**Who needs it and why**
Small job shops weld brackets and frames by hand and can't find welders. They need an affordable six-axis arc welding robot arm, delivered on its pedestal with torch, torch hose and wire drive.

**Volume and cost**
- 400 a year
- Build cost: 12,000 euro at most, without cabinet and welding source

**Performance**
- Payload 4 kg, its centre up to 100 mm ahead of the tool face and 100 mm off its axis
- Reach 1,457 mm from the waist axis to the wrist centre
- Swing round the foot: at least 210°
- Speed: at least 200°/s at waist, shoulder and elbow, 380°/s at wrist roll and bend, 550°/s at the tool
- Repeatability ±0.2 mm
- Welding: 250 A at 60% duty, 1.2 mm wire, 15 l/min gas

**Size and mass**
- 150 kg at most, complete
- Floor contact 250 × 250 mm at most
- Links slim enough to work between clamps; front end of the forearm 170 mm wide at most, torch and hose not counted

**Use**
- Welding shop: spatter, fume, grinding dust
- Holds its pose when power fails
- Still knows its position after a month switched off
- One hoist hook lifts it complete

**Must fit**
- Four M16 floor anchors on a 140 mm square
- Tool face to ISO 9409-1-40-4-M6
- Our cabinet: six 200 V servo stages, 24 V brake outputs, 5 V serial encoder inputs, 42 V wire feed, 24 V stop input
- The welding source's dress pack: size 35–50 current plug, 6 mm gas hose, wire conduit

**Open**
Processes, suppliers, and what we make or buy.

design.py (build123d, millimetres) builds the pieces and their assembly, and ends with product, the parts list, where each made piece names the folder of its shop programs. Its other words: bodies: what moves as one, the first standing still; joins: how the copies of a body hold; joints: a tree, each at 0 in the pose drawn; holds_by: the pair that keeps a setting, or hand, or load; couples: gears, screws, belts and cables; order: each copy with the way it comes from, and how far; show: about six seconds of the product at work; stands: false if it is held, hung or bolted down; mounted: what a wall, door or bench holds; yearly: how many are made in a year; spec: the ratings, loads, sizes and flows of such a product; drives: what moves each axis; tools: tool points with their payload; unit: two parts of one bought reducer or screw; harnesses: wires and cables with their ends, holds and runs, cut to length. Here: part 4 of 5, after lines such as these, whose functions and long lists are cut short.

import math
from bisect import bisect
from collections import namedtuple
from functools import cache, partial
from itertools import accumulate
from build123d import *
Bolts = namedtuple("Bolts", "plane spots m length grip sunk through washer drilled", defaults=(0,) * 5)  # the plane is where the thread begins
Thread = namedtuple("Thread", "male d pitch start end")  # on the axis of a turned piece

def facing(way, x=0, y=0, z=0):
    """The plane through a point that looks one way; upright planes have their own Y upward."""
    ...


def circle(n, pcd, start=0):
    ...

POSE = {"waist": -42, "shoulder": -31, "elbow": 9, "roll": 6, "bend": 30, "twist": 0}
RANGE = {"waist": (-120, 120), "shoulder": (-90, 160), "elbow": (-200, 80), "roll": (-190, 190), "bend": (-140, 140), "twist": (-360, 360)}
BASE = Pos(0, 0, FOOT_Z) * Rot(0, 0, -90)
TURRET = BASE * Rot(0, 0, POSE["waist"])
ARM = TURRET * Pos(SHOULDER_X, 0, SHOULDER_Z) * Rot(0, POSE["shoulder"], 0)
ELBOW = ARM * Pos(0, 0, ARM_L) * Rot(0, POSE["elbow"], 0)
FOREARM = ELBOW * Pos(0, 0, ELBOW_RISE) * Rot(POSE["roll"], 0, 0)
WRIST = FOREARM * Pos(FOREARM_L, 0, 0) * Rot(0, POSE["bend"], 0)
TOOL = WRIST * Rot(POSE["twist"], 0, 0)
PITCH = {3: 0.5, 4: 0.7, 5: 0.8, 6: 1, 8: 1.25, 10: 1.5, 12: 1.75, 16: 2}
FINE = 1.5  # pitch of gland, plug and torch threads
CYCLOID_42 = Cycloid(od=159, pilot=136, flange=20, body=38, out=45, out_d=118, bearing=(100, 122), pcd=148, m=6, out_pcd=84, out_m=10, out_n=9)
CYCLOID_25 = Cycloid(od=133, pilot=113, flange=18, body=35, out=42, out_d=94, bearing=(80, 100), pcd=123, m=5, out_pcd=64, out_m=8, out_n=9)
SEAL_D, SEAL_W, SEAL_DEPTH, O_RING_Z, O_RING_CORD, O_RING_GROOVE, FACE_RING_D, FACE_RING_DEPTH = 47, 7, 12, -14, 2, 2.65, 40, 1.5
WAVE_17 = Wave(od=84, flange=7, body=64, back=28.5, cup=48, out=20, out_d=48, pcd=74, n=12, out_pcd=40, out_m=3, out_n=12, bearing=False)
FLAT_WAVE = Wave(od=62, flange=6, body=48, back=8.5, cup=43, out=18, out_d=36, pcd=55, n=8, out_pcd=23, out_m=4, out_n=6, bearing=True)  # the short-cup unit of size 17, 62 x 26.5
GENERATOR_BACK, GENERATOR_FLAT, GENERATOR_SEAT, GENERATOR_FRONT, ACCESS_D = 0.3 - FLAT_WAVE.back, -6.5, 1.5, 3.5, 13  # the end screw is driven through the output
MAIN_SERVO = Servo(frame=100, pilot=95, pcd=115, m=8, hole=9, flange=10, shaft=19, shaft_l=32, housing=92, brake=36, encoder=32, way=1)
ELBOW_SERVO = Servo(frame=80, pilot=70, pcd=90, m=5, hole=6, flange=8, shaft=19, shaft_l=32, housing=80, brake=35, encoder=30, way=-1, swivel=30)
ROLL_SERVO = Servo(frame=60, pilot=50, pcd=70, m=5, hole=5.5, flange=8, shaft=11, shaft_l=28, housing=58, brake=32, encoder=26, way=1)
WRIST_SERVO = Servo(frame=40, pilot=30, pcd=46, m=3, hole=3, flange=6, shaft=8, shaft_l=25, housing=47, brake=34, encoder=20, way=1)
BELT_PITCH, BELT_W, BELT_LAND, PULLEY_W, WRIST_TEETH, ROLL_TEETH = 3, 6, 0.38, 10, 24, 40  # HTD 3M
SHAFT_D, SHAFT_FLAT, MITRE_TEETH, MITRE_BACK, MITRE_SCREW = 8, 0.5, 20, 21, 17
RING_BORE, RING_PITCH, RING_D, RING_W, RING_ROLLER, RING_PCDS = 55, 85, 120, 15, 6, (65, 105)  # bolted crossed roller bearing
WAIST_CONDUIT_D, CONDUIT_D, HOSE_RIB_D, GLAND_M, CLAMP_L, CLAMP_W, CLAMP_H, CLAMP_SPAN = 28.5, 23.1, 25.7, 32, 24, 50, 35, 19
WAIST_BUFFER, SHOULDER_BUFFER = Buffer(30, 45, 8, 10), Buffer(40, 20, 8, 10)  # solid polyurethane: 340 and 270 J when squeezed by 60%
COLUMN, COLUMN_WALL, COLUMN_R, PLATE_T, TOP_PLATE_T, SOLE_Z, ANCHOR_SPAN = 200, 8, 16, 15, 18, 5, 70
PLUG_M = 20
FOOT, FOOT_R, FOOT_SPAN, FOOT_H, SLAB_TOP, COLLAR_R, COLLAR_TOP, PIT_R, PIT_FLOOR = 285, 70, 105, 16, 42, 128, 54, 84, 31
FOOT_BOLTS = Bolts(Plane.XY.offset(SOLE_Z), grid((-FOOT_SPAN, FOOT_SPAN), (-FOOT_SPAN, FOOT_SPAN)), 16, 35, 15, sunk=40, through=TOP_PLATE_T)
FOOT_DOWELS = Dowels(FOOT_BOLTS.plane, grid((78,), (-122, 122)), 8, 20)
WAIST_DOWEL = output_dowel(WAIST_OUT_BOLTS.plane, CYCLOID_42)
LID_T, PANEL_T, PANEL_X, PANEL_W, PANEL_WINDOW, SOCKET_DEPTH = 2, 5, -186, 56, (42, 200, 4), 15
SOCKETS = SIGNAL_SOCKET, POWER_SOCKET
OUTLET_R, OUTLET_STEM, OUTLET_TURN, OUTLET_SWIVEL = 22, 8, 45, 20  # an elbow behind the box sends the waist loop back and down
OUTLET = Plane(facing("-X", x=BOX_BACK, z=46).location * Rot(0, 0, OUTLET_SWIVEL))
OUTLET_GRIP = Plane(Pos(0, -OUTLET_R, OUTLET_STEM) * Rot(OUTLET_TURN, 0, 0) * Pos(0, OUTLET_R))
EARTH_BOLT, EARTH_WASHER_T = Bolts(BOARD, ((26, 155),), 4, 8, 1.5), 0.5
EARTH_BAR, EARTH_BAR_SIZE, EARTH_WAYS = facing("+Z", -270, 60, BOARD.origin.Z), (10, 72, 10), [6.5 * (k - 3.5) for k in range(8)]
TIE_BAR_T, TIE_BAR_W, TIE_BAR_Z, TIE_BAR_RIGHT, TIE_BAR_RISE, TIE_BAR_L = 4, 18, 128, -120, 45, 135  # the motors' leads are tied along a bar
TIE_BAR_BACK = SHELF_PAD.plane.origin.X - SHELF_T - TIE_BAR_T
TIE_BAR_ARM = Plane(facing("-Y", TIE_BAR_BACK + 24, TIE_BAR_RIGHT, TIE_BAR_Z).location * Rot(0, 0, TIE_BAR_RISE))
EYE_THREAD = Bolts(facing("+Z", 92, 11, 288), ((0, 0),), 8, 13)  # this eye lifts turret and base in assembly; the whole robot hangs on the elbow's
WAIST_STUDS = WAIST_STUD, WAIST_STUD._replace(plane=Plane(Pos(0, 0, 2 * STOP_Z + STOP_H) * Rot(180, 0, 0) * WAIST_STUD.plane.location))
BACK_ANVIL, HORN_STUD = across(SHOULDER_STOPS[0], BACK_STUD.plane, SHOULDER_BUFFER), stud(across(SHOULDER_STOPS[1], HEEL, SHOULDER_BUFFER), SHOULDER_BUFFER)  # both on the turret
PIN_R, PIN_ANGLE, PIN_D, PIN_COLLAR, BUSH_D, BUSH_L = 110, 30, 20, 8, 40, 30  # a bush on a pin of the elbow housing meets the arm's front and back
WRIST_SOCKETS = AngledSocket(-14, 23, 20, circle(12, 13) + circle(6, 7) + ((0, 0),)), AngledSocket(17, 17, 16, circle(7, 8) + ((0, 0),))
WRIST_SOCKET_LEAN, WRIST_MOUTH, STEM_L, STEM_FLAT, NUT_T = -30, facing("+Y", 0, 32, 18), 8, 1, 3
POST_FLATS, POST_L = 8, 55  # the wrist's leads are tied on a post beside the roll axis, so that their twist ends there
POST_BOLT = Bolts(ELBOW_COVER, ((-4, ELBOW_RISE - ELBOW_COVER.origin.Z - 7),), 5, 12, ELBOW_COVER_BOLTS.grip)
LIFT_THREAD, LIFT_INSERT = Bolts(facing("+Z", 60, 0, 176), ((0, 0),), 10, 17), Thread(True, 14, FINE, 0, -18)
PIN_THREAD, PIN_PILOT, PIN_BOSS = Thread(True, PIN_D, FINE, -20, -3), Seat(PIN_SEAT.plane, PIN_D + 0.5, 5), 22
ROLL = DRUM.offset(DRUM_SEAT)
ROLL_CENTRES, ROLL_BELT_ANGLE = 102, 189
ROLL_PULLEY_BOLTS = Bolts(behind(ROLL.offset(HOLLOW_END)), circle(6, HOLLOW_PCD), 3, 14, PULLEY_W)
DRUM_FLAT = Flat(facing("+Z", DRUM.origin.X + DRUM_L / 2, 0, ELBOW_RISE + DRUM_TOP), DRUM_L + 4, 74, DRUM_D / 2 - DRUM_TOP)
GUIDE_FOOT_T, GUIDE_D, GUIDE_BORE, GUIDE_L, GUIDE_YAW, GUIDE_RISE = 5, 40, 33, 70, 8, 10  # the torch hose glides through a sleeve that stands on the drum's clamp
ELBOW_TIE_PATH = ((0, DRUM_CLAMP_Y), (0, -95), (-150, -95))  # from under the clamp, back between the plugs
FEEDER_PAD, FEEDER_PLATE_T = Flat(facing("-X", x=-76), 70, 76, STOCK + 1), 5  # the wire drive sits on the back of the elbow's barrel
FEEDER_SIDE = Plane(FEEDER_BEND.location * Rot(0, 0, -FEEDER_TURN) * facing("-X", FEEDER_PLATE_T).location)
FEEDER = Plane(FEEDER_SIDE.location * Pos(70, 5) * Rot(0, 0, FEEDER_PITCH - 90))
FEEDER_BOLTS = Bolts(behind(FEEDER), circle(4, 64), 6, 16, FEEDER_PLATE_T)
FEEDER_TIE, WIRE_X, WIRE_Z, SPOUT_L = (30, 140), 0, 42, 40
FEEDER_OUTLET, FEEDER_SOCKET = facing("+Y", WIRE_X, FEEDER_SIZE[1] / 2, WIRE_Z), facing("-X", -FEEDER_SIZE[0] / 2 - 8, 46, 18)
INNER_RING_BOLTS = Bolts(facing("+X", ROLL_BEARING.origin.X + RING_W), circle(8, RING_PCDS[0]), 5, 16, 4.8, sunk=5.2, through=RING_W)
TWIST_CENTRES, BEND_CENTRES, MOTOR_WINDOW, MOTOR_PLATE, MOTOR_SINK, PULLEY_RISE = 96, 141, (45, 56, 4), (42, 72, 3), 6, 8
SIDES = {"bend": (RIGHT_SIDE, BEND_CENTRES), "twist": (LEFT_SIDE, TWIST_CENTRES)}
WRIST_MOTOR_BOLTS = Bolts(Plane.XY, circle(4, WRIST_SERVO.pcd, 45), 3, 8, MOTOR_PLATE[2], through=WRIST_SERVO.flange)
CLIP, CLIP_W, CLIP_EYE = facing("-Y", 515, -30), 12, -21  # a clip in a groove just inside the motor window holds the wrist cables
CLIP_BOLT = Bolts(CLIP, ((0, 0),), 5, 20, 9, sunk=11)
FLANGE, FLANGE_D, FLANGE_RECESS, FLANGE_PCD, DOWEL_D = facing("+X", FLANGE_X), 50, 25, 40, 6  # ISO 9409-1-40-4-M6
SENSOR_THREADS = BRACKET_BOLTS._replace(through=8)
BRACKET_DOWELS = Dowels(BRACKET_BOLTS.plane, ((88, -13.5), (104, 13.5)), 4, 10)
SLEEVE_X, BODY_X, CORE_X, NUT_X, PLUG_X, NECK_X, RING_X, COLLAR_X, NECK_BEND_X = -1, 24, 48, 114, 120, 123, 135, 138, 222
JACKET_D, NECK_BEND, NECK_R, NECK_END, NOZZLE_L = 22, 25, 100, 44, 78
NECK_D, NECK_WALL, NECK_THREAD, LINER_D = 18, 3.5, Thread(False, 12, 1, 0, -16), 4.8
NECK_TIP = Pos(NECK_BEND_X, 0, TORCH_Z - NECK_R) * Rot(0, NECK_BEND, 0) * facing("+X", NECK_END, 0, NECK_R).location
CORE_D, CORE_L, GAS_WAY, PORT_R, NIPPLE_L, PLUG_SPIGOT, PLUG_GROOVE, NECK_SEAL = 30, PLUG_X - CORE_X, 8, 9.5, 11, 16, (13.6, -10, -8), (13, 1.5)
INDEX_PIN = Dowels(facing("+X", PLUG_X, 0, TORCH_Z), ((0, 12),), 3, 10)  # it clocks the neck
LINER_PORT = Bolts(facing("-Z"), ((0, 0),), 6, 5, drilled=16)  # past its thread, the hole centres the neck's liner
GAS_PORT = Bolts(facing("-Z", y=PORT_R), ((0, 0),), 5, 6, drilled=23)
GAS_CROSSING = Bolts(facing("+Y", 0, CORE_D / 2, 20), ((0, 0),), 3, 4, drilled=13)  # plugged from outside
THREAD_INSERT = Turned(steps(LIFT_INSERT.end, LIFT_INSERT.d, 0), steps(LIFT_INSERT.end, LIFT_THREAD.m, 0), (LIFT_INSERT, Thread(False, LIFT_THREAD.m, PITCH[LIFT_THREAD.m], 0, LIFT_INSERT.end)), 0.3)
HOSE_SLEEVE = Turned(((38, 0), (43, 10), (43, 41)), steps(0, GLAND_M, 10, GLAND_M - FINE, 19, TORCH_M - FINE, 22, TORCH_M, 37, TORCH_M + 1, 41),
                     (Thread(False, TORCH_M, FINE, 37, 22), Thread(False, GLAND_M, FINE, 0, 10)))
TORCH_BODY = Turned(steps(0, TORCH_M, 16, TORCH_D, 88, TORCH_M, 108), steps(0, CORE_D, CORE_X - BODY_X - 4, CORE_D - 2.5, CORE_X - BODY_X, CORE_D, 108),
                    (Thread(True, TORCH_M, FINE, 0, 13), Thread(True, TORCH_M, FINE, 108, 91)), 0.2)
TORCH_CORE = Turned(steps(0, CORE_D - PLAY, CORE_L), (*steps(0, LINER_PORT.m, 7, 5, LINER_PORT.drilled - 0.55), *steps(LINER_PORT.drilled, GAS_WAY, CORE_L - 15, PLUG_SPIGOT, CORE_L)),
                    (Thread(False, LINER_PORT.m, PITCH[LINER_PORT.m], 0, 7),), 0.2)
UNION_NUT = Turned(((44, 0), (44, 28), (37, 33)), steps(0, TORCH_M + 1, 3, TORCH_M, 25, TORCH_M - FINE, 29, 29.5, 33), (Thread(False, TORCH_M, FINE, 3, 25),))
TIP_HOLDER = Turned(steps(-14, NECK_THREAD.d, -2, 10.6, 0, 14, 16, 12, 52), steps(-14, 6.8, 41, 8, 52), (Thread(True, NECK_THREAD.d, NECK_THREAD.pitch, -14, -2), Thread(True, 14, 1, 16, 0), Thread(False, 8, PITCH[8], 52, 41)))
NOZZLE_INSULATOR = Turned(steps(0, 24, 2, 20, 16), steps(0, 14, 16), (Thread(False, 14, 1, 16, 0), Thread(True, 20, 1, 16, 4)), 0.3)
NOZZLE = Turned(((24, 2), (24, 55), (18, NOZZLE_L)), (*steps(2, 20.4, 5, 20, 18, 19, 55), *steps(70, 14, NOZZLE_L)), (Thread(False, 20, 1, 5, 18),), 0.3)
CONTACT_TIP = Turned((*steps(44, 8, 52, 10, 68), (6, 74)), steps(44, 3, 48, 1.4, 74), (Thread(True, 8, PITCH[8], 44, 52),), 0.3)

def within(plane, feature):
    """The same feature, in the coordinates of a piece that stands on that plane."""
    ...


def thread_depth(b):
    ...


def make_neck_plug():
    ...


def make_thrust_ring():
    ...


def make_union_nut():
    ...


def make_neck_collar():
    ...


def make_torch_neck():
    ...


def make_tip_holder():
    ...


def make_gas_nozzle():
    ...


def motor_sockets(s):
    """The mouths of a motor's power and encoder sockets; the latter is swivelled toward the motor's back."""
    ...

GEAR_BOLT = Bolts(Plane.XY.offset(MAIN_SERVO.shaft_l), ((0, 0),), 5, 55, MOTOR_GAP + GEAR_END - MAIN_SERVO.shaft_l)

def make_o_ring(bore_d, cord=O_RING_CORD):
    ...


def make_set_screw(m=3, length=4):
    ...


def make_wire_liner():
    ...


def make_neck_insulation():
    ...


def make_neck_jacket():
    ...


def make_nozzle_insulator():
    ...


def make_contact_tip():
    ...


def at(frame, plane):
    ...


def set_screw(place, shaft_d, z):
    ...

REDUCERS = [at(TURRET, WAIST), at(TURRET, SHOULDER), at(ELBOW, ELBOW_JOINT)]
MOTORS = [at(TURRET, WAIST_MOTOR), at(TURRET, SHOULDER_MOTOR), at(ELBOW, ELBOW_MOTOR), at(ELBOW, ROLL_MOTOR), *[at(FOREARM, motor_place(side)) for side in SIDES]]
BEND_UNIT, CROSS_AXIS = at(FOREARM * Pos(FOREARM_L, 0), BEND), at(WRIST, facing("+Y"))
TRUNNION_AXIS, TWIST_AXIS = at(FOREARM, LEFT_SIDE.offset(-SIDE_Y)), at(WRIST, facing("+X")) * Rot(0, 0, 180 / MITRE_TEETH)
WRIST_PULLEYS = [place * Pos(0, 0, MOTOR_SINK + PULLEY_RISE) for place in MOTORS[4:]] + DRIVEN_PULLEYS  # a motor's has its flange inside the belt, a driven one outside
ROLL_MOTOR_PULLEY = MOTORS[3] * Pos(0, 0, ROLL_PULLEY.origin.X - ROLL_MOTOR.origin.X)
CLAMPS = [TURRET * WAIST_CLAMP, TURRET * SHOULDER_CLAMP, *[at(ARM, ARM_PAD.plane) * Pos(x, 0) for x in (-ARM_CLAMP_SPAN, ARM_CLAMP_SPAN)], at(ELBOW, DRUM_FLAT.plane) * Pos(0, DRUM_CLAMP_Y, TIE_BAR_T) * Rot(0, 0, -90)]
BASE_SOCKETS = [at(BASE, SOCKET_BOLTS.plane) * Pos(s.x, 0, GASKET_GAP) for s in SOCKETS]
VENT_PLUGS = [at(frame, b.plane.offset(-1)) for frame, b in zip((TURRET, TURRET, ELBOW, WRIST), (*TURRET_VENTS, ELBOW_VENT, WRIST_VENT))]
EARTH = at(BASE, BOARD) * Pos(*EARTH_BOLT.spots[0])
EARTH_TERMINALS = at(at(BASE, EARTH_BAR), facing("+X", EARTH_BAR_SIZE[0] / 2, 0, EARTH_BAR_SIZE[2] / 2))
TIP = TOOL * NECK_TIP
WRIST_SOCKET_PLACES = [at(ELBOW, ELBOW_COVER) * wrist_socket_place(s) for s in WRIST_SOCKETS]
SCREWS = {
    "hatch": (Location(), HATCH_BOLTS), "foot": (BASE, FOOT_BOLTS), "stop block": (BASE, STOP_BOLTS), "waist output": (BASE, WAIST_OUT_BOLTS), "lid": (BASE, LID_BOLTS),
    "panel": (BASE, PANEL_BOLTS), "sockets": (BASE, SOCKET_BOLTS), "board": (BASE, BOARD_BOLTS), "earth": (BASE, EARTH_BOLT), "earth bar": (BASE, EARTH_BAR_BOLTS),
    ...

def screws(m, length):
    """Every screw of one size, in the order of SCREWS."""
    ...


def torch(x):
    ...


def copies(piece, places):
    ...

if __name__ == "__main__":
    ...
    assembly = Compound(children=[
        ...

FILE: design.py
        torch(PLUG_X) * make_neck_plug(),  # Neck plug-1
        torch(PLUG_X + sum(PLUG_GROOVE[1:]) / 2) * make_o_ring(*NECK_SEAL),  # Neck O-ring-1
        torch(RING_X) * make_thrust_ring(),  # Thrust ring-1
        torch(NUT_X) * make_union_nut(),  # Union nut-1
        torch(COLLAR_X) * make_neck_collar(),  # Neck collar-1
        TOOL * make_torch_neck(),  # Torch neck-1
        TOOL * make_neck_insulation(),  # Neck insulation-1
        TOOL * make_neck_jacket(),  # Neck jacket-1
        TOOL * make_wire_liner(),  # Wire liner-1
        TIP * make_tip_holder(),  # Tip holder-1
        TIP * make_nozzle_insulator(),  # Nozzle insulator-1
        TIP * make_gas_nozzle(),  # Gas nozzle-1
        TIP * make_contact_tip(),  # Contact tip-1
        *copies(make_set_screw(), [set_screw(p, SHAFT_D, PULLEY_W / 2) for p in WRIST_PULLEYS]),  # Set screw
        *copies(make_set_screw(), [set_screw(p, SHAFT_D, MITRE_SCREW) for p in (CROSS_AXIS, TWIST_AXIS)]),  # Set screw
        set_screw(ROLL_MOTOR_PULLEY, ROLL_SERVO.shaft, PULLEY_W / 2) * make_set_screw(),  # Set screw-7
        at(torch(CORE_X), GAS_CROSSING.plane.offset(-0.3)) * make_set_screw(),  # Set screw-8
        *screws(3, 8),  # Screw M3x8
        *screws(3, 12),  # Screw M3x12
        *screws(3, 14),  # Screw M3x14
        *screws(4, 8),  # Screw M4x8
        *screws(4, 10),  # Screw M4x10
        *screws(4, 12),  # Screw M4x12
        *screws(4, 14),  # Screw M4x14
        *screws(4, 16),  # Screw M4x16
        *screws(4, 20),  # Screw M4x20
        *screws(4, 25),  # Screw M4x25
        *screws(5, 12),  # Screw M5x12
        *screws(5, 16),  # Screw M5x16
        *screws(5, 20),  # Screw M5x20
        *screws(5, 30),  # Screw M5x30
        *screws(5, 40),  # Screw M5x40
        *screws(5, 45),  # Screw M5x45
        *screws(5, 50),  # Screw M5x50
        *screws(5, 55),  # Screw M5x55
        *screws(6, 16),  # Screw M6x16
        *screws(6, 20),  # Screw M6x20
        *screws(6, 30),  # Screw M6x30
        *screws(6, 35),  # Screw M6x35
        *screws(8, 20),  # Screw M8x20
        *screws(8, 25),  # Screw M8x25
        *screws(8, 30),  # Screw M8x30
        *screws(10, 25),  # Screw M10x25
        *screws(10, 35),  # Screw M10x35
        *screws(12, 40),  # Screw M12x40
        *screws(16, 35),  # Screw M16x35
    ])


# ---- The product ----
def point(frame, x=0, y=0, z=0):
    return [round(v, 3) for v in (frame * Pos(x, y, z)).position]


def way(frame, x=0, y=0, z=0):
    return [round(v, 6) for v in ((frame * Pos(x, y, z)).position - frame.position).normalized()]


def named(*patterns):
    """The copies of the screws in these patterns."""
    count, names = {}, []
    for pattern, (_, b) in SCREWS.items():
        size = f"Screw M{b.m}x{b.length}"
        for _ in b.spots:
            count[size] = count.get(size, 0) + 1
            if pattern in patterns:
                names.append(f"{size}-{count[size]}")
    return names


def tapped(*patterns):
    return [{"male": False, "d": b.m, "pitch": PITCH[b.m], "from": point(b.plane.location, x, y), "to": point(b.plane.location, x, y, -thread_depth(b))} for b in patterns for x, y in b.spots]


def coaxial(*threads, plane=Plane.XY):
    return [{"male": t.male, "d": t.d, "pitch": t.pitch, "from": point(plane.location, z=t.start), "to": point(plane.location, z=t.end)} for t in threads]


def output_threads(unit, depth):
    return tapped(Bolts(Plane.XY.offset(unit.out), circle(unit.out_n, unit.out_pcd), unit.out_m, 0, through=depth))


def made(name, material, finish, threads=()):
    return {name: {"folder": name.lower().replace(" ", "_"), "material": material, "finish": finish, **({"threads": threads} if threads else {})}}


def bought(name, unit, material, finish, grams, threads=(), **more):
    return {name: {"bought": unit, "material": material, "finish": finish, "grams": grams, **({"threads": threads} if threads else {}), **more}}


def servo_pieces(size, unit, grams, flange_threads=(), shaft_threads=()):
    unit = f"AC servo motor 200 V {unit}, with 24 V spring brake and absolute encoder"
    return {**bought(f"{size} motor housing", unit, "aluminium", BLACK, round(0.24 * grams), flange_threads),
            **bought(f"{size} motor stator", unit, "electrical steel", "copper", round(0.3 * grams)),
            **bought(f"{size} motor rotor", unit, "steel", "bright steel", round(0.2 * grams), shaft_threads),
            **bought(f"{size} motor brake", unit, "steel", BLACK, round(0.22 * grams)),
            **bought(f"{size} motor encoder", unit, "aluminium", BLACK, round(0.04 * grams))}


def cycloid_pieces(size, c, unit, grams):
    return {**bought(f"{size} reducer case", unit, "alloy steel", ORANGE, round(0.32 * grams)),
            **bought(f"{size} reducer carrier", unit, "alloy steel", "grey steel", round(0.35 * grams), output_threads(c, 18)),
            **bought(f"{size} reducer disc", unit, "bearing steel", "bright steel", round(0.1 * grams)),
            **bought(f"{size} reducer bearing", unit, "bearing steel", "bright steel", round(0.05 * grams)),
            **bought(f"{size} input gear", unit, "case-hardened steel", "blackened steel", 170),
            f"{size} O-ring": {"bought": f"ORING {c.pilot - 3}x{O_RING_CORD}"}}


def wave_pieces(axis, w, unit, grams, input_threads=()):
    return {**bought(f"{axis} reducer housing", unit, "alloy steel", "bright steel", round(0.5 * grams)),
            **bought(f"{axis} reducer output", unit, "bearing steel", "bright steel", round(0.28 * grams), output_threads(w, 2 * w.out_m)),
            **bought(f"{axis} wave generator", unit, "alloy steel", "grey steel", round(0.22 * grams), input_threads)}


def panel_nut(m):
    return bought(f"Panel nut M{m}", f"lock nut M{m}x{FINE} of an angled socket", "brass", "nickel", m / 5, coaxial(Thread(False, m, FINE, 0, -NUT_T)))


def diamond_piece(p, grams):
    return bought(f"Diamond pin {p.d}x{p.length}", f"straight locating pin {p.d} x {p.length}, hardened, with an m6 shank and a diamond head", "bearing steel", "ground steel", grams)


def buffer_piece(name, b, grams):  # only its plate and stud are steel
    return bought(name, f"polyurethane stop buffer {b.d} x {b.height}, 92 Shore A, on a steel stud M{b.m}", "steel", BUFFER_RED, grams, coaxial(Thread(True, b.m, PITCH[b.m], 0, -b.stud)))


def belt_piece(name, teeth, centres):
    return bought(name, f"timing belt HTD 3M, {BELT_W} wide, endless, {teeth * BELT_PITCH + 2 * centres} long", "rubber", "black rubber", 5, flexible=True)


def motor(size, n=1, parts=("housing", "stator", "brake", "encoder")):
    return [f"{size} motor {part}-{n}" for part in parts]


def carrier(size, n=1):  # the discs also orbit, and the outer rings of the bearings stay with the case
    return [f"{size} reducer carrier-{n}", *[f"{size} reducer {part}-{k}" for part in ("disc", "bearing") for k in (2 * n - 1, 2 * n)]]


def wave_unit(axis):
    return [f"{axis} reducer housing-1", f"{axis} reducer output-1", f"{axis} wave generator-1"]


def several(name, count):
    return [f"{name}-{n}" for n in range(1, count + 1)]


def rings(bearing, n=1):
    return [f"{bearing} bearing inner ring-{n}", f"{bearing} bearing outer ring-{n}"]


def put(names, frame=None, x=0, y=0, z=0):
    """A step of the order: the copies come in from that offset in the frame."""
    step = {"put": [names] if isinstance(names, str) else names}
    return step if frame is None else {**step, "from": way(frame, x, y, z), "travel": math.hypot(x, y, z)}


def screw_in(pattern):
    frame, b = SCREWS[pattern]
    return put(named(pattern), at(frame, b.plane), z=b.length + b.sunk + 5)


def foot_screws():
    """They come in from the side, under the turret's overhang."""
    rise = SLAB_TOP + PLATE_T + 0.5
    return [{"put": [name], "path": [[0, 0, rise], point(Rot(*BASE.orientation), x, y)]} for name, (x, y) in zip(named("foot"), FOOT_BOLTS.spots)]


def over_neck(name, x):
    """A thin ring comes to its place from the neck's tip."""
    half = NECK_R * math.radians(NECK_BEND / 2)
    legs = ((NECK_BEND_X - x, 0), (half, NECK_BEND / 4), (half, 3 * NECK_BEND / 4), (NECK_END + 15, NECK_BEND))
    return {"put": [name], "path": [point(Rot(*TOOL.orientation) * Rot(0, angle, 0), length) for length, angle in legs]}


def belt_on(axis):
    return {"put": [f"{axis} belt-1"], "in_place": "wound"}  # it is endless, and hangs slack on one pulley while the other enters it, open end first; the motor's plate then slides out


def group(name, build, frame, **offset):
    return [{"group": name, "steps": build}, put(f"@{name}", frame, **offset)]


def fit_cycloid(axis, size, n, place, *pins):
    unit = [put([f"{size} reducer case-{n}", *carrier(size, n)]), put(f"{size} O-ring-{n}", place, z=-20), *[put(name, place, z=30) for name in pins]]  # a pin is pressed in on the bench
    return [*group(f"{axis} reducer", unit, place, z=100), screw_in(f"{axis} case")]


def fit_main_motor(axis, size, n, place):
    unit = [put([*motor(size, n), f"{size} motor rotor-{n}"]), put(f"{size} input gear-{n}", place, z=50), screw_in(f"{axis} gear")]
    return [*group(f"{axis} motor", unit, place, z=-280), screw_in(f"{axis} motor")]


def fit_wrist_drive(side, n):
    place, pulley = MOTORS[3 + n], WRIST_PULLEYS[n + 1]
    unit = [put([*motor("Wrist", n), f"Wrist motor rotor-{n}"]), put(f"Motor plate-{n}", place, z=30), screw_in(f"{side} motor"), put(f"Wrist pulley-{n}", place, z=30), put(f"Set screw-{n}", place, x=30)]
    return [*group(f"{side} motor", unit, place, z=120), belt_on(side.title()), put(f"Wrist pulley-{n + 2}", place, z=30), put(f"Set screw-{n + 2}", pulley, x=30), screw_in(f"{side} plate")]


def hinge(name, parent, child, frame, **axis):
    joint = {"name": name, "type": "hinge", "on": parent, "moves": child, "at": point(frame), "axis": way(frame, **axis)}
    return {**joint, "range": [end - POSE[name] for end in RANGE[name]]} if name in RANGE else joint


ORANGE, BLACK, CHARCOAL, GREY, LIGHT_GREY, BUFFER_RED = "#e8540e paint", "#161616 paint", "#303034 paint", "#55565a paint", "#8e8e90 paint", "#5c1206 plastic"
S235, DC01, A356, AL6061, CRMO, BRASS, POM = "mild steel S235", "steel DC01", "aluminium A356", "aluminium 6061-T6", "alloy steel 42CrMo4", "brass C360", "acetal (POM)"
CROSSED_ROLLER = f"bolted crossed roller bearing {RING_BORE} x {RING_D} x {RING_W}, sealed, static 29.5 kN and 1250 N m"
CROSS_BEARING = "deep groove ball bearing 688-2RS, 8 x 16 x 5, clearance C3"
TWIST_BEARING = "deep groove ball bearing 6000-2RS, 10 x 26 x 8, clearance C3"
SENSOR = "torch collision sensor, spring-loaded and self-centring, giving way at 12 N m, with 24 V break contact"
PIECES = {
    **made("Floor plate", S235, CHARCOAL),
    **made("Column", S235, CHARCOAL),
    **made("Top plate", S235, CHARCOAL),
    **made("Pedestal cover", S235, CHARCOAL),
    **made("Base", "cast iron", CHARCOAL),
    **made("Box lid", DC01, CHARCOAL),
    **made("Connector plate", S235, CHARCOAL),
    **made("Lid gasket", "foam", "black rubber"),
    **made("Plate gasket", "foam", "black rubber"),
    **made("Signal gasket", "foam", "black rubber"),
    **made("Battery board", "FR4", "green plastic"),
    **made("Turret", "ductile iron", ORANGE),
    **made("Motor flange", "steel C45", "blackened steel"),
    **made("Clamp shelf", S235, BLACK),
    **made("Clamp cover", DC01, CHARCOAL),
    **made("Lower arm", "ductile iron", ORANGE),
    **made("Arm cover", DC01, GREY),
    **made("Elbow housing", A356, ORANGE),
    **made("Elbow cover", S235, ORANGE),
    **made("Roll housing", AL6061, GREY),
    **made("Elbow tie bar", S235, BLACK),
    **made("Feeder plate", S235, BLACK),
    **made("Roll flange", CRMO, "blackened steel"),
    **made("Cable sleeve", POM, "white plastic"),
    **made("Forearm", A356, ORANGE),
    **made("Right cover", A356, LIGHT_GREY),
    **made("Left cover", A356, LIGHT_GREY),
    **made("Motor plate", DC01, "zinc steel"),
    **made("Wrist body", A356, GREY),
    **made("Trunnion", CRMO, "blackened steel"),
    **made("Cross shaft", CRMO, "blackened steel"),
    **made("Pulley spacer", BRASS, "brass"),
    **made("Twist shaft", CRMO, "blackened steel"),
    **made("Tool flange", CRMO, "nickel"),
    **made("Insulating disc", "phenolic laminate", "#5a4630 plastic"),
    **made("Torch bracket", AL6061, "aluminium"),
    **made("Clamp cap", AL6061, "aluminium"),
    **made("Hose sleeve", POM, "#6a6a66 plastic", coaxial(*HOSE_SLEEVE.threads)),
    **made("Torch body", "phenolic laminate", "#c9c6ba paint", coaxial(*TORCH_BODY.threads)),
    **made("Torch core", BRASS, "brass", coaxial(*TORCH_CORE.threads)),
    **made("Union nut", BRASS, "nickel", coaxial(*UNION_NUT.threads)),
    **made("Neck collar", "stainless steel 304", "stainless steel"),
    **made("Torch neck", "copper", "copper", coaxial(NECK_THREAD, plane=Plane(NECK_TIP))),
    **made("Neck plug", BRASS, "brass"),
    **made("Tip holder", BRASS, "brass", coaxial(*TIP_HOLDER.threads)),
    **made("Thrust ring", "phenolic laminate", "#5a4630 plastic"),
    **made("Gas nozzle", "copper", "copper", coaxial(*NOZZLE.threads)),
    **made("Power gasket", "foam", "black rubber"),
    **made("Stop block", "steel C45", "blackened steel"),
    **made("Stop pin", CRMO, "blackened steel", coaxial(PIN_THREAD)),
    **made("Roll motor plate", S235, "zinc steel"),
    **made("Shoulder seal carrier", AL6061, "aluminium"),
    **made("Elbow seal carrier", AL6061, "aluminium"),
    **made("Turret tie bar", S235, BLACK),
    **servo_pieces("Main", "1.2 kW 3.8 N m 5000 rpm", 5200, shaft_threads=tapped(GEAR_BOLT)),
    **servo_pieces("Elbow", "750 W 2.4 N m 5000 rpm", 3200, shaft_threads=tapped(GEAR_BOLT)),
    **servo_pieces("Roll", "200 W 0.64 N m 6000 rpm", 1400),
    **servo_pieces("Wrist", "100 W 0.32 N m 6000 rpm", 640, flange_threads=tapped(WRIST_MOTOR_BOLTS)),
    **cycloid_pieces("Main", CYCLOID_42, "cycloidal reducer size 42, 121 to 1, 412 N m, with main bearings and input gear", 6500),
    **cycloid_pieces("Elbow", CYCLOID_25, "cycloidal reducer size 25, 107 to 1, 245 N m, with main bearings and input gear", 3900),
    **wave_pieces("Roll", WAVE_17, "hollow-shaft strain wave reducer size 17 with pulley hub and no output bearing, 80 to 1, 22 N m", 600, tapped(within(ROLL, ROLL_PULLEY_BOLTS)._replace(through=5.5))),
    **wave_pieces("Bend", FLAT_WAVE, "flat short-cup strain wave reducer size 17, 62 x 26.5, with input shaft, 80 to 1, 15 N m, peak 29", 360),
    **wave_pieces("Twist", FLAT_WAVE, "flat short-cup strain wave reducer size 17, 62 x 26.5, 50 to 1, 11 N m, peak 23", 360),
    **bought("Roll bearing outer ring", CROSSED_ROLLER, "bearing steel", "ground steel", 631),
    **bought("Roll bearing inner ring", CROSSED_ROLLER, "bearing steel", "ground steel", 369, tapped(INNER_RING_BOLTS._replace(plane=Plane.XY.offset(RING_W)))),
    **belt_piece("Roll belt", ROLL_TEETH, ROLL_CENTRES),
    **belt_piece("Bend belt", WRIST_TEETH, BEND_CENTRES),
    **belt_piece("Twist belt", WRIST_TEETH, TWIST_CENTRES),
    **bought("Roll pulley", "timing pulley HTD 3M, 40 teeth, bore 19, hub counterbored 32 H7, six holes", "aluminium", "aluminium", 24),
    **bought("Roll motor pulley", "timing pulley HTD 3M, 40 teeth, bore 11, one flange", "aluminium", "aluminium", 28, coaxial(Thread(False, 3, PITCH[3], 17, 5.5), plane=facing("+X", z=PULLEY_W / 2))),
    **bought("Wrist pulley", "timing pulley HTD 3M, 24 teeth, bore 8, one flange", "aluminium", "aluminium", 9, coaxial(Thread(False, 3, PITCH[3], 10, 4), plane=facing("+X", z=PULLEY_W / 2))),
    **bought("Mitre gear", "hardened mitre gear, module 1, 20 teeth, bore 8", "case-hardened steel", "blackened steel", 16, coaxial(Thread(False, 3, PITCH[3], 8, 4), plane=facing("+X", z=MITRE_SCREW))),
    **bought("Shaft seal", "rotary shaft seal 30 x 47 x 7, type A, NBR", "rubber NBR", "black rubber", 14),
    **bought("Screw plug", "screw plug DIN 908 M20x1.5", "steel", "blackened steel", 30, coaxial(Thread(True, PLUG_M, FINE, 0, -8))),
    **bought("Base signal socket", "heavy-duty bulkhead connector size 10B, 42 poles 250 V 10 A, with locking lever", "aluminium", LIGHT_GREY, 170),
    **bought("Base power socket", "heavy-duty bulkhead connector size 16B, 9 poles 40 A, 30 poles 10 A and earth, 400 V, with locking lever", "aluminium", LIGHT_GREY, 230),
    **bought("Conduit fitting", f"{OUTLET_TURN} degree swivel conduit gland M32x1.5 for corrugated conduit 21", "PA6", "black plastic", 25, coaxial(Thread(True, GLAND_M, FINE, 0, -7))),
    **bought("Hose gland", "strain relief gland M32x1.5 whose claws lock in the ribs of corrugated conduit 21", "PA6", "#55565a plastic", 15, coaxial(Thread(True, GLAND_M, FINE, 0, -7))),
    **bought("Wrist signal socket", "angled socket M23, 19 poles 100 V, with potted leads and a flatted M20x1.5 stem", "zinc", "nickel", 90, coaxial(Thread(True, WRIST_SOCKETS[0].m, FINE, 0, -STEM_L))),
    **bought("Wrist power socket", "angled power socket M17, 8 poles 630 V 14 A, with potted leads and a flatted M16x1.5 stem", "zinc", "nickel", 55, coaxial(Thread(True, WRIST_SOCKETS[1].m, FINE, 0, -STEM_L))),
    **panel_nut(WRIST_SOCKETS[0].m),
    **panel_nut(WRIST_SOCKETS[1].m),
    **bought("Waist conduit clamp", "two-part block clamp for corrugated conduit 21", "PA6", "black plastic", 26),
    **bought("Conduit clamp", "two-part block clamp for corrugated conduit 17", "PA6", "black plastic", 29),  # its upper half goes on after the conduit
    **bought("Hose guide", f"gliding holder for corrugated conduit 21, bore {GUIDE_BORE}, that stacks on a block clamp", "PA6", "black plastic", 24),  # its ring hinges open for the hose
    **bought("Cable clip", "snap-in cable clip 8, with an M5 thread", "PA6", "black plastic", 3, tapped(within(CLIP, CLIP_BOLT))),
    **bought("Earth bar", "brass earth bar 10 x 10, eight screw terminals for 0.2 to 6 mm2", "brass", "brass", 50),
    **bought("Earth lock washer", "serrated lock washer DIN 6798 A 4.3", "spring steel", "zinc steel", 0.14),
    **buffer_piece("Waist buffer", WAIST_BUFFER, 55),
    **buffer_piece("Stop buffer", SHOULDER_BUFFER, 55),
    **bought("Stop bush", f"polyurethane bush {BUSH_D} x {BUSH_L}, tight on a {PIN_D} mm pin, 92 Shore A", "TPU", BUFFER_RED, 34),
    **bought("Eye bolt", "eye bolt DIN 580 M8, 140 kg", "steel", "blackened steel", 55, coaxial(Thread(True, 8, PITCH[8], 0, -EYE_THREAD.length))),
    **bought("Grease nipple", "grease nipple M6, DIN 71412 A", "steel", "zinc steel", 3, coaxial(Thread(True, 6, PITCH[6], 0, -5))),
    **bought("Lifting eye", "eye bolt DIN 580 M10, 230 kg", "steel", "blackened steel", 93, coaxial(Thread(True, LIFT_THREAD.m, PITCH[LIFT_THREAD.m], 0, -LIFT_THREAD.length))),
    **bought("Thread insert", "steel thread insert M10 in M14x1.5, 18 long", "steel", "zinc steel", 10, coaxial(*THREAD_INSERT.threads)),
    **bought("Tie post", f"hexagon standoff M{POST_BOLT.m} x {POST_L}, {POST_FLATS} across flats", "steel", "zinc steel", 21, tapped(POST_BOLT._replace(plane=Plane.XY, spots=((0, 0),)))),
    **bought("Arm strap", "cable tie 7 wide", "PA6", "black plastic", 3, flexible=True),
    **bought("Collision sensor base", SENSOR, "steel", "bright steel", 150),
    **bought("Collision sensor", SENSOR, "aluminium", "aluminium", 270, tapped(within(FLANGE, SENSOR_THREADS))),
    **bought("Insulating bush", "insulating shoulder bush for M6, glass-filled", "PA6-GF30", "black plastic", 0.3),
    **bought("Ceramic dowel", "insulating dowel 6 m6 x 16, ground zirconia", "ceramic", "white plastic", 2.7),
    **bought("Sensor cap", "spatter cap of the collision sensor", "aluminium", "aluminium", 10),
    **bought("Wire drive", "four-roll welding wire drive 42 V 90 W, in an insulating case, with inlets for wire, gas and 300 A", "PA6-GF30", "black plastic", 3330, tapped(within(FEEDER, FEEDER_BOLTS))),
    **bought("Wire liner", "coiled neck liner of 1.4 mm spring wire, for 1.2 mm welding wire", "spring steel", "bright steel", 32, flexible=True),
    **bought("Neck insulation", "plain silicone-glass insulating sleeve 18 x 1, 4 kV, 250 C", "silicone", "white plastic", 15),
    **bought("Neck jacket", "aluminised silicone-glass heat sleeve 20 x 1", "silicone", "aluminium", 17),
    **bought("Nozzle insulator", "torch nozzle insulator M14x1 to M20x1, glass-bonded mica, 500 C", "ceramic", "white plastic", 8, coaxial(*NOZZLE_INSULATOR.threads)),
    **bought("Contact tip", "contact tip M8 x 30 for 1.2 mm wire, CuCrZr, 8 mm flats", "copper", "copper", 16, coaxial(*CONTACT_TIP.threads)),
    **bought("Gas nipple", "barbed hose nipple M5 for a 4 mm bore", "brass", "brass", 2, coaxial(Thread(True, GAS_PORT.m, PITCH[GAS_PORT.m], 0, -GAS_PORT.length))),
    **bought("Liner nipple", f"collet nipple M6 for a {LINER_D} mm coiled steel liner, with sealing ring and hexagon socket", "brass", "nickel", 4, coaxial(Thread(True, LINER_PORT.m, PITCH[LINER_PORT.m], 0, -LINER_PORT.length))),
    **{f"Wrist bearing {ring} ring": {"bought": "BEARING 6805"} for ring in ("inner", "outer")},  # with two rubber seals
    **bought("Twist bearing inner ring", TWIST_BEARING, "bearing steel", "ground steel", 5),
    **bought("Twist bearing outer ring", TWIST_BEARING, "bearing steel", "ground steel", 14),
    **bought("Cross bearing inner ring", CROSS_BEARING, "bearing steel", "ground steel", 1.2),
    **bought("Cross bearing outer ring", CROSS_BEARING, "bearing steel", "ground steel", 2.8),
    **{f"Screw M{b.m}x{b.length}": {"bought": f"ISO4762 M{b.m}x{b.length}"} for _, b in SCREWS.values()},
    **bought("Seal washer", "copper sealing ring DIN 7603 A 4 x 8 x 1", "copper", "copper", 0.3),
    **bought("End washer", "large washer ISO7093 M4, 12 x 1", "steel", "zinc steel", 0.8),
    **bought("Sealing cap", f"end cover {ACCESS_D} x 4.5, NBR on a steel cup", "rubber NBR", "black rubber", 1),
    **diamond_piece(WAIST_DOWEL, 6.2),
    **diamond_piece(BRACKET_DOWELS, 0.8),
    "Washer M5": {"bought": "ISO7089 M5"},
    "Neck O-ring": {"bought": "ORING {}x{}".format(*NECK_SEAL)},
    "Output O-ring": {"bought": f"ORING {FACE_RING_D}x{O_RING_CORD}"},
    "Vent plug": {"bought": "ISO4026 M6x6"},
    "Set screw": {"bought": "ISO4026 M3x4"},
    **{f"Dowel {p.d}x{p.length}": {"bought": f"ISO2338 {p.d}x{p.length}"} for p in (FOOT_DOWELS, BRACKET_DOWELS, INDEX_PIN)},
}
BODIES = {
    "base": ["Base-1"],
    "turret": ["Turret-1", "Motor flange-1", "Shoulder seal carrier-1", "Clamp shelf-1", "Turret tie bar-1", "Clamp cover-1", "Waist conduit clamp-1", "Conduit clamp-1", "Eye bolt-1", "Stop buffer-2", *motor("Main", 1), *motor("Main", 2),
               "Main reducer case-1", "Main reducer case-2", *several("Main O-ring", 3), *several("Shaft seal", 2), *several("Seal washer", 4), *several("Vent plug", 2),
               *named("waist case", "motor flange", "waist motor", "shelf", "shelf clamps", "shoulder case", "shoulder motor")],
    "lower arm": ["Lower arm-1", "Arm cover-1", "Arm strap-1", "Conduit clamp-2", "Conduit clamp-3", "Stop buffer-1", "Diamond pin 8x20-2", "Dowel 8x20-3", *several("Grease nipple", 2), "Output O-ring-2", "Output O-ring-3",
                  *carrier("Main", 2), *carrier("Elbow"), *named("shoulder output", "elbow output", "arm clamps")],
    "elbow housing": ["Elbow housing-1", "Elbow seal carrier-1", "Elbow cover-1", "Wrist signal socket-1", "Wrist power socket-1", "Panel nut M20-1", "Panel nut M16-1", "Stop pin-1", "Stop bush-1",
                      "Roll housing-1", "Roll bearing outer ring-1", "Roll motor plate-1", "Conduit clamp-4", "Hose guide-1", "Elbow tie bar-1", "Tie post-1", "Thread insert-1", "Lifting eye-1",
                      "Feeder plate-1", "Wire drive-1",
                      *motor("Elbow"), *motor("Roll"), "Elbow reducer case-1", "Elbow O-ring-1", "Shaft seal-3", "Vent plug-3", "Roll reducer housing-1", "Roll belt-1", *several("Washer M5", 4),
                      *named("elbow case", "elbow motor", "drum", "roll case", "outer ring", "roll motor", "roll plate", "elbow cover", "post", "drum clamp", "feeder plate", "feeder")],
    "forearm": ["Forearm-1", "Roll reducer output-1", "Roll bearing inner ring-1", "Roll flange-1", "Dowel 3x10-1", "Cable sleeve-1", "Cable clip-1", "Right cover-1", "Left cover-1", "Motor plate-1", "Motor plate-2", *motor("Wrist", 1), *motor("Wrist", 2),
                "Bend belt-1", "Twist belt-1", "Bend reducer housing-1", "Trunnion-1", "Wrist bearing inner ring-1", "Cross bearing outer ring-1", "Cross bearing outer ring-2",
                *named("roll output", "inner ring", "root", "clip", *[f"{side} {part}" for side in SIDES for part in ("cheek", "cover", "plate", "motor")])],
    "wrist": ["Wrist body-1", "Grease nipple-4", "Vent plug-4", "Bend reducer output-1", "Twist reducer housing-1", "Wrist bearing outer ring-1", "Twist bearing outer ring-1", "Twist bearing outer ring-2", *named("bend output", "twist case")],
    "tool": ["Tool flange-1", "Twist reducer output-1", "Sealing cap-1", "Ceramic dowel-1", "Insulating disc-1", "Collision sensor base-1", *several("Insulating bush", 4), *named("twist output", "sensor")],
    "torch": ["Collision sensor-1", "Sensor cap-1", "Torch bracket-1", "Dowel 4x10-1", "Diamond pin 4x10-1", "Ceramic dowel-2", "Clamp cap-1", "Hose sleeve-1", "Hose gland-1", "Torch body-1", "Union nut-1",
              "Torch core-1", "Dowel 3x10-2", "Gas nipple-1", "Liner nipple-1", "Set screw-8", "Neck plug-1", "Neck O-ring-1", "Thrust ring-1", "Neck collar-1", "Torch neck-1", "Neck insulation-1", "Neck jacket-1",
              "Wire liner-1", "Tip holder-1", "Nozzle insulator-1", "Gas nozzle-1", "Contact tip-1", *named("bracket", "cap")],
    "waist rotor": ["Main motor rotor-1", "Main input gear-1", *named("waist gear")],
    "shoulder rotor": ["Main motor rotor-2", "Main input gear-2", *named("shoulder gear")],
    "elbow rotor": ["Elbow motor rotor-1", "Elbow input gear-1", *named("elbow gear")],
    "roll input": ["Roll wave generator-1", "Roll pulley-1", *named("roll pulley")],
    "roll rotor": ["Roll motor rotor-1", "Roll motor pulley-1", "Set screw-7"],
    "bend input": ["Bend wave generator-1", "Wrist pulley-3", "Set screw-3"],
    "bend rotor": ["Wrist motor rotor-1", "Wrist pulley-1", "Set screw-1"],
    "twist input": ["Twist wave generator-1", "Twist shaft-1", "Mitre gear-2", "Set screw-6", "Twist bearing inner ring-1", "Twist bearing inner ring-2", "End washer-1", *named("generator")],
    "cross shaft": ["Cross shaft-1", "Mitre gear-1", "Set screw-5", "Cross bearing inner ring-1", "Cross bearing inner ring-2", *several("Pulley spacer", 2), "Wrist pulley-4", "Set screw-4"],
    "twist rotor": ["Wrist motor rotor-2", "Wrist pulley-2", "Set screw-2"],
}
WORLD = Location()
ORDER = [  # every screw goes in with thread locker, which also seals plugs and through threads
    put("Floor plate-1"), put("Column-1", WORLD, z=50), put("Top plate-1", WORLD, z=50), put(several("Dowel 8x20", 2), WORLD, z=30),
    *group("waist", [
        put("Turret-1"),
        *group("motor flange", [put("Motor flange-1"), put("Shaft seal-1", MOTORS[0], z=-30), put("Main O-ring-3", MOTORS[0], z=-20)], MOTORS[0], z=100),
        put(several("Seal washer", 4), MOTORS[0], z=60), screw_in("motor flange"),
        *fit_cycloid("waist", "Main", 1, REDUCERS[0], "Diamond pin 8x20-1"),
        put("Output O-ring-1", WORLD, z=-30), put("Base-1", WORLD, z=-100), screw_in("waist output"), put("Grease nipple-3", WORLD, z=-30),
        put("Plate gasket-1", WORLD, z=-40), put("Connector plate-1", WORLD, z=-40), screw_in("panel"),
        put(["Signal gasket-1", "Power gasket-1"], WORLD, z=-40), put(["Base signal socket-1", "Base power socket-1"], WORLD, z=-40), screw_in("sockets")], WORLD, z=60),
    *foot_screws(),
    *group("stop block", [put("Stop block-1"), *[put(f"Waist buffer-{n}", at(BASE, b.plane), z=20) for n, b in enumerate(WAIST_STUDS, 1)]], BASE, x=-4, z=30), screw_in("stop block"),
    put("Pedestal cover-1", WORLD, y=-80), screw_in("hatch"), put("Screw plug-1", WORLD, y=-60),
    *fit_main_motor("waist", "Main", 1, MOTORS[0]), put("Eye bolt-1", WORLD, z=40), put("Stop buffer-2", at(TURRET, HORN_STUD.plane), z=20),
    put("Shoulder seal carrier-1", MOTORS[1], z=120), put("Shaft seal-2", MOTORS[1], z=-60), *fit_cycloid("shoulder", "Main", 2, REDUCERS[1], "Diamond pin 8x20-2"), *fit_main_motor("shoulder", "Main", 2, MOTORS[1]),
    put("Output O-ring-2", ARM, y=30), put("Lower arm-1", ARM, y=100), screw_in("shoulder output"), put("Stop buffer-1", ARM, x=-20),
    put("Output O-ring-3", ARM, y=-40), put("Dowel 8x20-3", ARM, y=-40),
    *group("elbow", [
        put("Elbow housing-1"), put("Elbow seal carrier-1", MOTORS[2], z=80), put("Shaft seal-3", MOTORS[2], z=-80), *fit_cycloid("elbow", "Elbow", 1, REDUCERS[2]),
        *group("drum", [put("Roll housing-1"), put(wave_unit("Roll"), ELBOW, x=100), screw_in("roll case"), put("Roll pulley-1", ELBOW, x=-30), screw_in("roll pulley")], ELBOW, x=80), screw_in("drum"),
        put(rings("Roll"), ELBOW, x=40), screw_in("outer ring"), belt_on("Roll"),
        *group("roll motor", [put([*motor("Roll"), "Roll motor rotor-1"]), put("Roll motor plate-1", ELBOW, x=40), screw_in("roll motor"),
                              put("Roll motor pulley-1", ELBOW, x=30), put("Set screw-7", MOTORS[3], x=40)], ELBOW, x=-200),
        put(several("Washer M5", 4), ELBOW, x=-160), screw_in("roll plate"), put("Stop pin-1", ELBOW, y=40), put("Stop bush-1", ELBOW, y=40),
        *fit_main_motor("elbow", "Elbow", 1, MOTORS[2])], ARM, y=-100),

    screw_in("elbow output"), put(several("Grease nipple", 2), ARM, y=40), *[put(f"Vent plug-{n}", place, z=30) for n, place in enumerate(VENT_PLUGS[:3], 1)],
    *group("roll flange", [put("Roll flange-1"), put("Dowel 3x10-1", FOREARM, x=20)], FOREARM, x=50), screw_in("inner ring"), screw_in("roll output"), put("Cable sleeve-1", FOREARM, x=120),
    *group("forearm", [
        put("Forearm-1"), {"put": ["Cable clip-1"], "path": [point(Rot(*FOREARM.orientation), x=50), point(Rot(*FOREARM.orientation), y=-60)]}, screw_in("clip"),
        *group("wrist body", [put("Wrist body-1"), put("Grease nipple-4", WRIST, x=-20), put("Vent plug-4", WRIST, x=-20)], FOREARM, x=100),
        put(wave_unit("Bend"), FOREARM, y=-60), screw_in("bend cheek"), screw_in("bend output"),
        *group("twist shaft", [put("Twist shaft-1"), put(rings("Twist", 1), WRIST, x=50), put(rings("Twist", 2), WRIST, x=50), put("Mitre gear-2", WRIST, x=-30), put("Set screw-6", TWIST_AXIS, x=20)], WRIST, x=80),
        put(wave_unit("Twist"), WRIST, x=40), screw_in("twist case"), put("End washer-1", WRIST, x=30), put(named("generator"), WRIST, x=40), put("Sealing cap-1", WRIST, x=20),
        *group("trunnion", [put("Trunnion-1"), put(rings("Wrist"), WRIST, y=-20),
                            *group("cross shaft", [put("Cross shaft-1"), put(rings("Cross", 1), WRIST, y=60), put("Pulley spacer-1", WRIST, y=60)], WRIST, y=-60),
                            put(rings("Cross", 2), WRIST, y=40),  # each bearing is pressed by its inner ring, with the shaft's end on the anvil
                            put("Mitre gear-1", WRIST, y=-30), put("Set screw-5", CROSS_AXIS, x=40)], WRIST, y=80),
        screw_in("twist cheek"), put("Pulley spacer-2", WRIST, y=30), put("Tool flange-1", TOOL, x=30), screw_in("twist output")], FOREARM, x=60),
    *[put(screw, FOREARM, x=40) for screw in named("root")],
    *group("elbow cover", [put("Elbow cover-1"), put(["Wrist signal socket-1", "Wrist power socket-1"], ELBOW, x=-20), put(["Panel nut M20-1", "Panel nut M16-1"], ELBOW, x=20),
                           put("Tie post-1", ELBOW, x=20), put(named("post"), ELBOW, x=-50)], ELBOW, x=-120),
    screw_in("elbow cover"), put("Thread insert-1", ELBOW, z=30), put("Lifting eye-1", ELBOW, z=30),
    put("Clamp shelf-1", TURRET, x=-60), put("Turret tie bar-1", TURRET, x=-30), screw_in("shelf"),
    put("Conduit fitting-1", BASE, x=-40), put("Battery board-1", WORLD, z=60), put(named("board"), WORLD, z=60),
    put("Earth bar-1", WORLD, z=50), put("Earth lock washer-1", WORLD, z=60), put(named("earth", "earth bar"), WORLD, z=60),
    put("Feeder plate-1", ELBOW, x=-40), screw_in("feeder plate"), put("Wire drive-1", at(ELBOW, FEEDER_SIDE), x=150, z=20), screw_in("feeder"),
    put(["Waist conduit clamp-1", "Conduit clamp-1"], WORLD, z=60), put(["Conduit clamp-2", "Conduit clamp-3"], ARM, y=60), put("Elbow tie bar-1", ELBOW, z=60), put("Conduit clamp-4", ELBOW, z=60),
    put("Clamp cover-1", WORLD, z=60), screw_in("shelf clamps"), put("Arm cover-1", ARM, y=60), screw_in("arm clamps"), {"put": ["Arm strap-1"], "in_place": "tied"},
    put("Hose guide-1", ELBOW, z=60), screw_in("drum clamp"),
    put("Lid gasket-1", BASE, x=-160), put("Box lid-1", BASE, x=-160), screw_in("lid"),
    *fit_wrist_drive("bend", 1), *fit_wrist_drive("twist", 2),
    put("Right cover-1", FOREARM, y=-40), screw_in("bend cover"), put("Left cover-1", FOREARM, y=40), screw_in("twist cover"),
    put("Ceramic dowel-1", TOOL, x=30), put("Insulating disc-1", TOOL, x=30), put(["Collision sensor base-1", "Collision sensor-1"], TOOL, x=30),
    put(several("Insulating bush", 4), TOOL, x=50), put(named("sensor"), TOOL, x=60), put("Sensor cap-1", TOOL, x=30),
    put(["Dowel 4x10-1", "Diamond pin 4x10-1"], TOOL, z=20), put("Torch bracket-1", TOOL, z=30), screw_in("bracket"), put("Ceramic dowel-2", TOOL, z=40),
    *group("torch", [put("Torch core-1"), put("Set screw-8", TOOL, z=20), put("Dowel 3x10-2", TOOL, x=20), put("Liner nipple-1", TOOL, x=-30), put("Gas nipple-1", TOOL, x=-30), put("Torch body-1", TOOL, x=-130)], TOOL, z=60),
    put("Clamp cap-1", TOOL, z=40), screw_in("cap"), put("Hose sleeve-1", TOOL, x=-30), put("Hose gland-1", TOOL, x=-20),
    *group("neck", [
        put("Torch neck-1"), put("Neck plug-1", TOOL, x=-30), put("Neck O-ring-1", TOOL, x=-20), over_neck("Thrust ring-1", RING_X),
        *[{"put": [name], "along": "Torch neck-1"} for name in ("Neck collar-1", "Union nut-1", "Neck insulation-1", "Neck jacket-1")],
        put("Tip holder-1", TIP, z=40), put("Contact tip-1", TIP, z=30), {"put": ["Wire liner-1"], "in_place": "threaded"}], TOOL, x=120),
    put("Nozzle insulator-1", TIP, z=100), put("Gas nozzle-1", TIP, z=100),
]

# Supply, all from the controller's cabinet through the two base sockets:
#   six servo stages, 200 V three-phase: 7 A (axes 1, 2), 4 A (3), 1.5 A (4), 1.1 A (5, 6), three times that for seconds; power socket, wires U V W
#   six brake outputs, 24 V, 0.8 A at most: power socket, wires BR+ BR-; the cabinet's two-channel stop circuit cuts stages and brakes alike
#   six encoder inputs, 5 V 0.1 A with serial data: signal socket, a screened cable each; every screen has a pin in every plug, and is earthed in the cabinet
#   3.6 V from the battery board keeps the encoders' turn counts; the controller watches it on the signal socket
#   the welding source's feed stage, 42 V 3 A, looped through the cabinet: power socket, wires FEED+ FEED- to the wire drive
#   a stop input, 24 V 0.02 A: signal socket, wires HIT1 HIT2 through the wire drive and the torch hose to the collision sensor's break contact
#   protective earth: the power socket's leading earth contact, to a bar that takes the six motors' earths and the bond of the base
# Welding current (250 A at 60% duty), gas (15 l/min) and wire stay out of the robot's conduits. They come to the inlets under the wire drive in the
# welding source's own dress pack, which is left out with the source, and go on through the torch hose.
MOTOR_WIRES = [("AWG16", 7, 0.8), ("AWG16", 7, 0.8), ("AWG18", 4, 0.4), ("AWG22", 1.5, 0.4), ("AWG24", 1.1, 0.3), ("AWG24", 1.1, 0.3)]  # size, amps, brake amps
MOTOR_COPIES = [("Main", 1, MAIN_SERVO), ("Main", 2, MAIN_SERVO), ("Elbow", 1, ELBOW_SERVO), ("Roll", 1, ROLL_SERVO), ("Wrist", 1, WRIST_SERVO), ("Wrist", 2, WRIST_SERVO)]
AXES, PHASES, BRAKE, DATA, BACKUP = range(1, 7), ("U", "V", "W"), ("BR+", "BR-"), ("5V_", "0V_", "SD+", "SD-", "SCREEN"), ("BAT", "GND")
WELD_AMPS, WELD_DUTY = 250, 0.6


def nets(names, *axes):
    return [f"{name}{axis}" for axis in axes for name in names]


PINOUT = {
    "power": [*nets(PHASES, *AXES), *[None] * 7, "FEED+", "FEED-", *nets(BRAKE, *AXES), "PE"],  # 1 to 9 are the 40 A contacts, 19 to 25 stay empty, 40 is the earth contact
    "signal": [*nets(DATA, *AXES), "SENSE", "GND", "HIT1", "HIT2"],
    "battery": [*nets(BACKUP, *AXES), "SENSE", "GND"],
    "wrist power": nets((*PHASES, "PE"), 5, 6),
    "wrist signal": nets(DATA + BACKUP + BRAKE, 5, 6),
    "feeder": ["FEED+", "HIT1", "FEED-", "HIT2"],
    "earth bar": ["PE", *nets(["PE"], *AXES), "PE0"],
    "earth": ["PE0"],
    **{f"motor{axis}": nets((*PHASES, "PE", *BRAKE), axis) for axis in AXES},
    **{f"encoder{axis}": nets(DATA + BACKUP, axis) for axis in AXES},
}


def plug_end(copy, by, mouth, **more):
    return {"on": copy, "by": by, "at": point(mouth), "out": way(mouth, z=1), **more}


def motor_ends(*axes):
    ends = {}
    for axis in axes:
        size, n, servo = MOTOR_COPIES[axis - 1]
        power, encoder = [at(MOTORS[axis - 1], mouth) for mouth in motor_sockets(servo)]
        small = servo is WRIST_SERVO
        more = {"row": way(power, y=1), **({"fitted_in_place": True, "after": f"Motor plate-{n}", "keyed": "a label with the axis number"} if small else {})}
        ends[f"motor{axis}"] = plug_end(f"{size} motor {'brake' if small else 'housing'}-{n}", "Micro-Fit 2x3" if small else "M17 6", power, **more)
        ends[f"encoder{axis}"] = plug_end(f"{size} motor {'brake' if small else 'encoder'}-{n}", "DF11 2x4" if small else "M17 8", encoder, **more)
    return ends


def socket_back(copy, by, back, pins):
    return plug_end(copy, by, back, out=way(back, z=-1), fitted_in_place=True, pins={str(k): point(back, x, y) for k, (x, y) in enumerate(pins, 1)})


def pin(end, net):
    return str(PINOUT[end].index(net) + 1)


def wire(net, start, end, kind, amps=0):
    return ["GND" if net.startswith("GND") else net, f"{start}.{pin(start, net)}", f"{end}.{pin(end, net)}", kind, amps]


def axis_wires(axis, phases, earth, brake, backup):
    """An axis's single wires; each kind runs between a pair of ends."""
    size, amps, brake_amps = MOTOR_WIRES[axis - 1]
    return [*[wire(net, *phases, f"{size} PTFE 600 V {colour}", amps) for net, colour in zip(nets(PHASES, axis), ("brown", "black", "grey"))],
            wire(f"PE{axis}", *earth, f"{size} PTFE 600 V green-yellow"),
            *[wire(net, *brake, f"AWG24 PTFE {colour}", brake_amps) for net, colour in zip(nets(BRAKE, axis), ("red", "blue"))],
            *[wire(net, *backup, f"AWG26 PTFE {colour}", 0.001) for net, colour in zip(nets(BACKUP, axis), ("orange", "violet"))]]


def encoder_cable(axis, start, end):
    """Two twisted pairs, and the drain wire of their screen."""
    return {"kind": "5x0.08 screened robot cable", "d": 3.5, "from": start, "to": end,
            "cores": [[net, pin(start, net), pin(end, net), colour, 0.1] for net, colour in zip(nets(DATA, axis), ("red", "black", "green", "yellow", "grey"))]}


def hold(frame, x=0, y=0, z=0, along=(1, 0, 0), **by):
    return {**by, "at": point(frame, x, y, z), "along": way(frame, *along)}


def covered(cover, start, length, frame, points, end):
    return {"via": [start, length, *[point(frame, *p) for p in points], end], "cover": cover}


wide_conduit, conduit, sleeved = [partial(covered, cover) for cover in ("conduit 21", "conduit 17", "braid")]

ARM_HARNESS = {
    "name": "Arm", "after": "Conduit clamp-4",
    "ends": {**{name: socket_back(f"Base {name} socket-1", "solder", place * Pos(0, 0, -SOCKET_DEPTH), s.pins) for name, place, s in zip(("signal", "power"), BASE_SOCKETS, SOCKETS)},
             "earth bar": plug_end("Earth bar-1", "ferrule", EARTH_TERMINALS, pins={str(k): point(EARTH_TERMINALS, x) for k, x in enumerate(EARTH_WAYS, 1)}),
             "feeder": plug_end("Wire drive-1", "M12 4", at(at(ELBOW, FEEDER), FEEDER_SOCKET)),
             "wrist signal": plug_end("Wrist signal socket-1", "M23 19", at(WRIST_SOCKET_PLACES[0], WRIST_MOUTH)),
             "wrist power": plug_end("Wrist power socket-1", "M17 8", at(WRIST_SOCKET_PLACES[1], WRIST_MOUTH), keyed="power insert, with a keyway of its own"),
             "battery": {"board": "Battery board-1", "ref": "J1", "fitted_in_place": True},
             "earth": {"on": "Earth lock washer-1", "by": "ring M4", "at": point(EARTH, z=EARTH_WASHER_T), "out": way(BASE, y=-1), "row": way(BASE, z=1)}, **motor_ends(1, 2, 3, 4)},
    "holds": {
        "box": hold(at(BASE, OUTLET), z=-40, along=(0, 0, 1)),
        "outlet": hold(at(at(BASE, OUTLET), OUTLET_GRIP), z=7, along=(0, 0, 1), by="Conduit fitting-1"),
        **{f"clamp{n}": hold(place, z=CLAMP_H / 2, by=clamp) for n, (place, clamp) in enumerate(zip(CLAMPS, ["Waist conduit clamp-1", *several("Conduit clamp", 4)]), 1)},
        "turret": hold(TURRET, TIE_BAR_BACK - 5.2, -75, TIE_BAR_Z, along=(0, -1, 0), tie="Turret tie bar-1"),
        "waist motor": hold(at(TURRET, TIE_BAR_ARM), 25, 0, 5.2, tie="Turret tie bar-1"),
        "main motors": hold(at(TURRET, TIE_BAR_ARM), TIE_BAR_L - 10, 0, 3.8, tie="Turret tie bar-1"),
        "elbow": hold(at(ELBOW, DRUM_FLAT.plane), -55, ELBOW_TIE_PATH[-1][1], TIE_BAR_T + 6.2, tie="Elbow tie bar-1"),
        "roll motor": hold(at(ELBOW, DRUM_FLAT.plane), -135, ELBOW_TIE_PATH[-1][1], TIE_BAR_T + 4.2, tie="Elbow tie bar-1"),
        "elbow motor": hold(at(ELBOW, FEEDER_PAD.plane), *FEEDER_TIE, -3.6, along=(0, -1, 0), tie="Feeder plate-1"),
    },
